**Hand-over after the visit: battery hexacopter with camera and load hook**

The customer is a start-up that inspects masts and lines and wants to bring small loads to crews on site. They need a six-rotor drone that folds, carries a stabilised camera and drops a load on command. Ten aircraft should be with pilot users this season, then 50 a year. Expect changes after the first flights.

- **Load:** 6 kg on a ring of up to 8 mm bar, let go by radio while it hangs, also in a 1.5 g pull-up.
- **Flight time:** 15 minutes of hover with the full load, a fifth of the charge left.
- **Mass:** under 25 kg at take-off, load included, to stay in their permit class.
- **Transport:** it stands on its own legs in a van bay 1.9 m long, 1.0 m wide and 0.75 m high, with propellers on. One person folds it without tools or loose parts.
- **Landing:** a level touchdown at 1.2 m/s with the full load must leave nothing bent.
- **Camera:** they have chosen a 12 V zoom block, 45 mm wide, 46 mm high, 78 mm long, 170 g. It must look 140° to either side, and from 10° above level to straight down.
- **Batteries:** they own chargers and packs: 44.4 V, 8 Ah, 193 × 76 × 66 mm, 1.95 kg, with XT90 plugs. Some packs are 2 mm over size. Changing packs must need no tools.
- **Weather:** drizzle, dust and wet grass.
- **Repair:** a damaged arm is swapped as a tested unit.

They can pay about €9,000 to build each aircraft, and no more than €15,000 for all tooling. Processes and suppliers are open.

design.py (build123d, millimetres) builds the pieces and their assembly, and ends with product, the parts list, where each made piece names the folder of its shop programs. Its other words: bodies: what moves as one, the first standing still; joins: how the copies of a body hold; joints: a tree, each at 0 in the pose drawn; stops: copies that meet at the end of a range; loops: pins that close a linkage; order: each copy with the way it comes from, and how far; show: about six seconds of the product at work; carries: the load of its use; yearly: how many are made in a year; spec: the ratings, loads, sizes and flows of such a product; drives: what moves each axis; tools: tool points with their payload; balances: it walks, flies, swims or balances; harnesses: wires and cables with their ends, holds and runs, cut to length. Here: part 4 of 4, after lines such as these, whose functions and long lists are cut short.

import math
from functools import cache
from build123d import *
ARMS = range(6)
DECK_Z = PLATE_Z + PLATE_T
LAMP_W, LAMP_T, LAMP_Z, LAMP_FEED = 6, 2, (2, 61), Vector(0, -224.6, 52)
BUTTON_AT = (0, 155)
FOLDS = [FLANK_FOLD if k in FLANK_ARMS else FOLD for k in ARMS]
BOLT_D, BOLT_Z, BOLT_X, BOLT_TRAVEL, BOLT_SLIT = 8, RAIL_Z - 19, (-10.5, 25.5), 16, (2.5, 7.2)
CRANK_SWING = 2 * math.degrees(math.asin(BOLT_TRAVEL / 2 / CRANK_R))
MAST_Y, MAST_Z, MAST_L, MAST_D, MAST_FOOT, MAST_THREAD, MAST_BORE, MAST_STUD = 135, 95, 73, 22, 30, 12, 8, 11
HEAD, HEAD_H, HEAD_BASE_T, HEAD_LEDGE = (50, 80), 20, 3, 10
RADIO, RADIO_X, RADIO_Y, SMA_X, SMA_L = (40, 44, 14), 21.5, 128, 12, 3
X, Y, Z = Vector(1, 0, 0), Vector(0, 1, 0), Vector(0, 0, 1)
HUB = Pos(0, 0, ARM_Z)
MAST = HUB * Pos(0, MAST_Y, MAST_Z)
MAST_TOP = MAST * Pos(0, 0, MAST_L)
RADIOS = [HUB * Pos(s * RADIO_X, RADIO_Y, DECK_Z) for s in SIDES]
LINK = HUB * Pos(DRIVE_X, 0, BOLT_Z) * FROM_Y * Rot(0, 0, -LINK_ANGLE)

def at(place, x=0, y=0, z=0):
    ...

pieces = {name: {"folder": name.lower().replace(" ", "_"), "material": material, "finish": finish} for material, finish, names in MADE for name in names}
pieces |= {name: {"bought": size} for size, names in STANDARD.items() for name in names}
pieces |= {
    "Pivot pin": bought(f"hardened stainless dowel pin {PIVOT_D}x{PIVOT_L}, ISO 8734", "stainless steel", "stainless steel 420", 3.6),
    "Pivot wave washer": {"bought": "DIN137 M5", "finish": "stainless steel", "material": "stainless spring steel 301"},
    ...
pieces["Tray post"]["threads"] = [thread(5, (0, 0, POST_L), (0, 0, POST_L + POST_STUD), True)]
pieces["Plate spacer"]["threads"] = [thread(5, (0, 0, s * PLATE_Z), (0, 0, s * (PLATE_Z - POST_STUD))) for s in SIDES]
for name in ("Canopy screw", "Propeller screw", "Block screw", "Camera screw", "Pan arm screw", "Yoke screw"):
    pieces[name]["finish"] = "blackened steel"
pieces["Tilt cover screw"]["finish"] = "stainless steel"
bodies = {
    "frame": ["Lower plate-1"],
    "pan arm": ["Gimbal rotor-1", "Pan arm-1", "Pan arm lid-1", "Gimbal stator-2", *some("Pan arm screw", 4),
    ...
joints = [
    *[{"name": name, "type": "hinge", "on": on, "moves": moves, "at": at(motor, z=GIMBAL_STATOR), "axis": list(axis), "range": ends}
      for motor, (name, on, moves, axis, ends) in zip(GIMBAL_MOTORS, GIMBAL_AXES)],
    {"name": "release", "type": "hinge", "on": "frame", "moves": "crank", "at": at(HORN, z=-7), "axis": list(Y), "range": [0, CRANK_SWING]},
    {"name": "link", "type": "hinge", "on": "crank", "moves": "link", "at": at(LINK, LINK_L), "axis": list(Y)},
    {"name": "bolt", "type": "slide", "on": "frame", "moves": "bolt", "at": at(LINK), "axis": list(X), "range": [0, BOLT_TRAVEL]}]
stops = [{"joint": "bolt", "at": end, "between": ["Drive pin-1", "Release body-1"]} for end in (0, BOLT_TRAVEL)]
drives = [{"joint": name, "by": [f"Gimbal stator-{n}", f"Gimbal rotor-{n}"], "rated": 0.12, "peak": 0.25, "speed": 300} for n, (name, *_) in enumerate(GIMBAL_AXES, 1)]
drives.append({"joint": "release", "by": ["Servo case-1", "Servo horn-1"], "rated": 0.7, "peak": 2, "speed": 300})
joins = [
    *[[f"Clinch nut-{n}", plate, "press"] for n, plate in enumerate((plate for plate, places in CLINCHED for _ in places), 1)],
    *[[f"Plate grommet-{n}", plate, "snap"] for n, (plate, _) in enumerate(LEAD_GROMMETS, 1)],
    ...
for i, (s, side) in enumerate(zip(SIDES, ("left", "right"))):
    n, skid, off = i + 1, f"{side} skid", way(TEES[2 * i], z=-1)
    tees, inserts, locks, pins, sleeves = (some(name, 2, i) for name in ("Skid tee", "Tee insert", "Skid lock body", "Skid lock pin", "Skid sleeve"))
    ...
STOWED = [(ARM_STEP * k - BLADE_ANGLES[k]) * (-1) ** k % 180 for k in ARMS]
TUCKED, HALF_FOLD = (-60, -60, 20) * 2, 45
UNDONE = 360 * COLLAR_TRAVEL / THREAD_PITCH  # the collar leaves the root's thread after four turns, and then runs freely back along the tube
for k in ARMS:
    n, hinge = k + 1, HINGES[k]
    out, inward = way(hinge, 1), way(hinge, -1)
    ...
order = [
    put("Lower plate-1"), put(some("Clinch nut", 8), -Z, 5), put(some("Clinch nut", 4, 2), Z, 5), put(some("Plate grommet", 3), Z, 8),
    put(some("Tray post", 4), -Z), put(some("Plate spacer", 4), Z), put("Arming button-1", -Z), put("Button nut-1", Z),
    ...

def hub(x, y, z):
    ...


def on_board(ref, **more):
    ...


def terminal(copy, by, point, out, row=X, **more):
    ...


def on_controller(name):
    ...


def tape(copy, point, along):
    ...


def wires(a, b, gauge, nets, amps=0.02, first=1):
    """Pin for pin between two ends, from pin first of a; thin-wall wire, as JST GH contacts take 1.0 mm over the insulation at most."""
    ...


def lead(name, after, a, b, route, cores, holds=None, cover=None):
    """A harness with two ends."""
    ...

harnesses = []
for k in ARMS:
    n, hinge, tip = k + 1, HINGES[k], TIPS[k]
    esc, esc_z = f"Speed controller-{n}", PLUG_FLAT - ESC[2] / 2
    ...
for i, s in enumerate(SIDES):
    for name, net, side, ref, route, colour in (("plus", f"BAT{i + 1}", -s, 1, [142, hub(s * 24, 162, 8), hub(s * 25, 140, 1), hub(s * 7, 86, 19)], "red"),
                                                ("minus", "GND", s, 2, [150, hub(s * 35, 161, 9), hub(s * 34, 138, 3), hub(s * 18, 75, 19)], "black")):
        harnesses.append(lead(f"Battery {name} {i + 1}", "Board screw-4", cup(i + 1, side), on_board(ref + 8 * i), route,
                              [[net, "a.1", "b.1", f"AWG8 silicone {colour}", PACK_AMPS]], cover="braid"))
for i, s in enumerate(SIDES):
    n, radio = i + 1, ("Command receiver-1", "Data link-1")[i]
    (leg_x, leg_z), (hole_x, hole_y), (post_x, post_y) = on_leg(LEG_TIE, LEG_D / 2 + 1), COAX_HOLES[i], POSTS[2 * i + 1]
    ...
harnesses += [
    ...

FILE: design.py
    lead("Button", "Bridge screw-4", on_controller("button"), terminal("Arming button-1", "lead", hub(*BUTTON_AT, 15 - DECK_Z), Z, pitch=4),
         [140, hub(0, 78, 32), hub(0, 96, 17), hub(0, 118, 12), hub(0, 144, 11)], wires("a", "b", 28, ("ARM", "GND")), cover="twisted"),
    lead("Satellite", "Bridge screw-4", on_controller("satellite") | {"fitted_in_place": True},
         terminal("Satellite receiver-1", "lead", at(MAST_TOP, z=HEAD_BASE_T + HEAD_LEDGE), -Z, pitch=1),
         [90, "radio", 215, hub(-32, 155, 52), at(MAST, z=-MAST_STUD - 8)], wires("a", "b", 28, ("+5V", "TX>RX", "RX>TX", "SCL", "SDA", "GND"), 0.1),
         {"radio": tape("Command receiver-1", at(RADIOS[0], 0, -12, RADIO[2] + 1.7), Y)}, "braid"),
    lead("Lamp", "Bridge screw-4", on_board(24), terminal("Nose lamp-1", "lead", hub(*LAMP_FEED), (Y - Z).normalized(), pitch=1.2),
         [60, hub(0, -85, 27), "plate", 150, hub(25, -165, 34)], wires("a", "b", 28, ("+12V_CAM", "LAMP_RETURN"), 0.1),
         {"plate": tape("Upper plate-1", hub(0, -110, DECK_Z + 1), Y)}, "twisted")]


def spin(turns, tucked=False):
    return {f"rotor {k + 1}": 360 * turns + STOWED[k] + tucked * TUCKED[k] * (-1) ** k for k in ARMS}


def on_all_arms(joint, value):
    return {f"{joint} {k + 1}": value for k in ARMS}


product = {
    "name": "Folding industrial hexacopter", "yearly": 50, "pieces": pieces, "bodies": bodies, "joins": joins, "joints": joints, "stops": stops,
    "loops": [{"between": ["link", "bolt"], "at": at(LINK), "axis": list(Y)}],
    "drives": drives, "balances": True, "tools": [{"on": "Release bolt-1", "at": at(HUB, z=BOLT_Z), "payload_kg": 6}],
    "carries": [{"on": ["Release bolt-1"], "newtons": 60}], "order": order, "harnesses": harnesses,
    "spec": {"grams": 15000,
             "volts": 44.4, "watts": 2200, "run_hours": 0.25,
             "loads": [{"on": f"Bell-{n}", "newtons": 72, "way": list(Z)} for n in (1, 2)]},
    "show": [{"move": spin(3) | {"pan": 140, "roll": 25, "tilt": 25}, "seconds": 1.5, "steady": True},
             {"move": spin(6) | {"pan": -110, "roll": -20, "tilt": 45}, "seconds": 1.5, "steady": True},
             {"move": spin(8) | {"pan": 0, "roll": 0, "tilt": 85, "release": CRANK_SWING}, "seconds": 1, "steady": True},
             {"move": spin(9) | {"tilt": 0, "release": 0}, "seconds": 0.7, "steady": True},
             {"move": on_all_arms("lock", UNDONE), "seconds": 0.4},
             {"move": {f"fold {k + 1}": FOLDS[k] for k in ARMS}, "seconds": 1.6},
             {"move": spin(9, tucked=True), "seconds": 0.6}]}
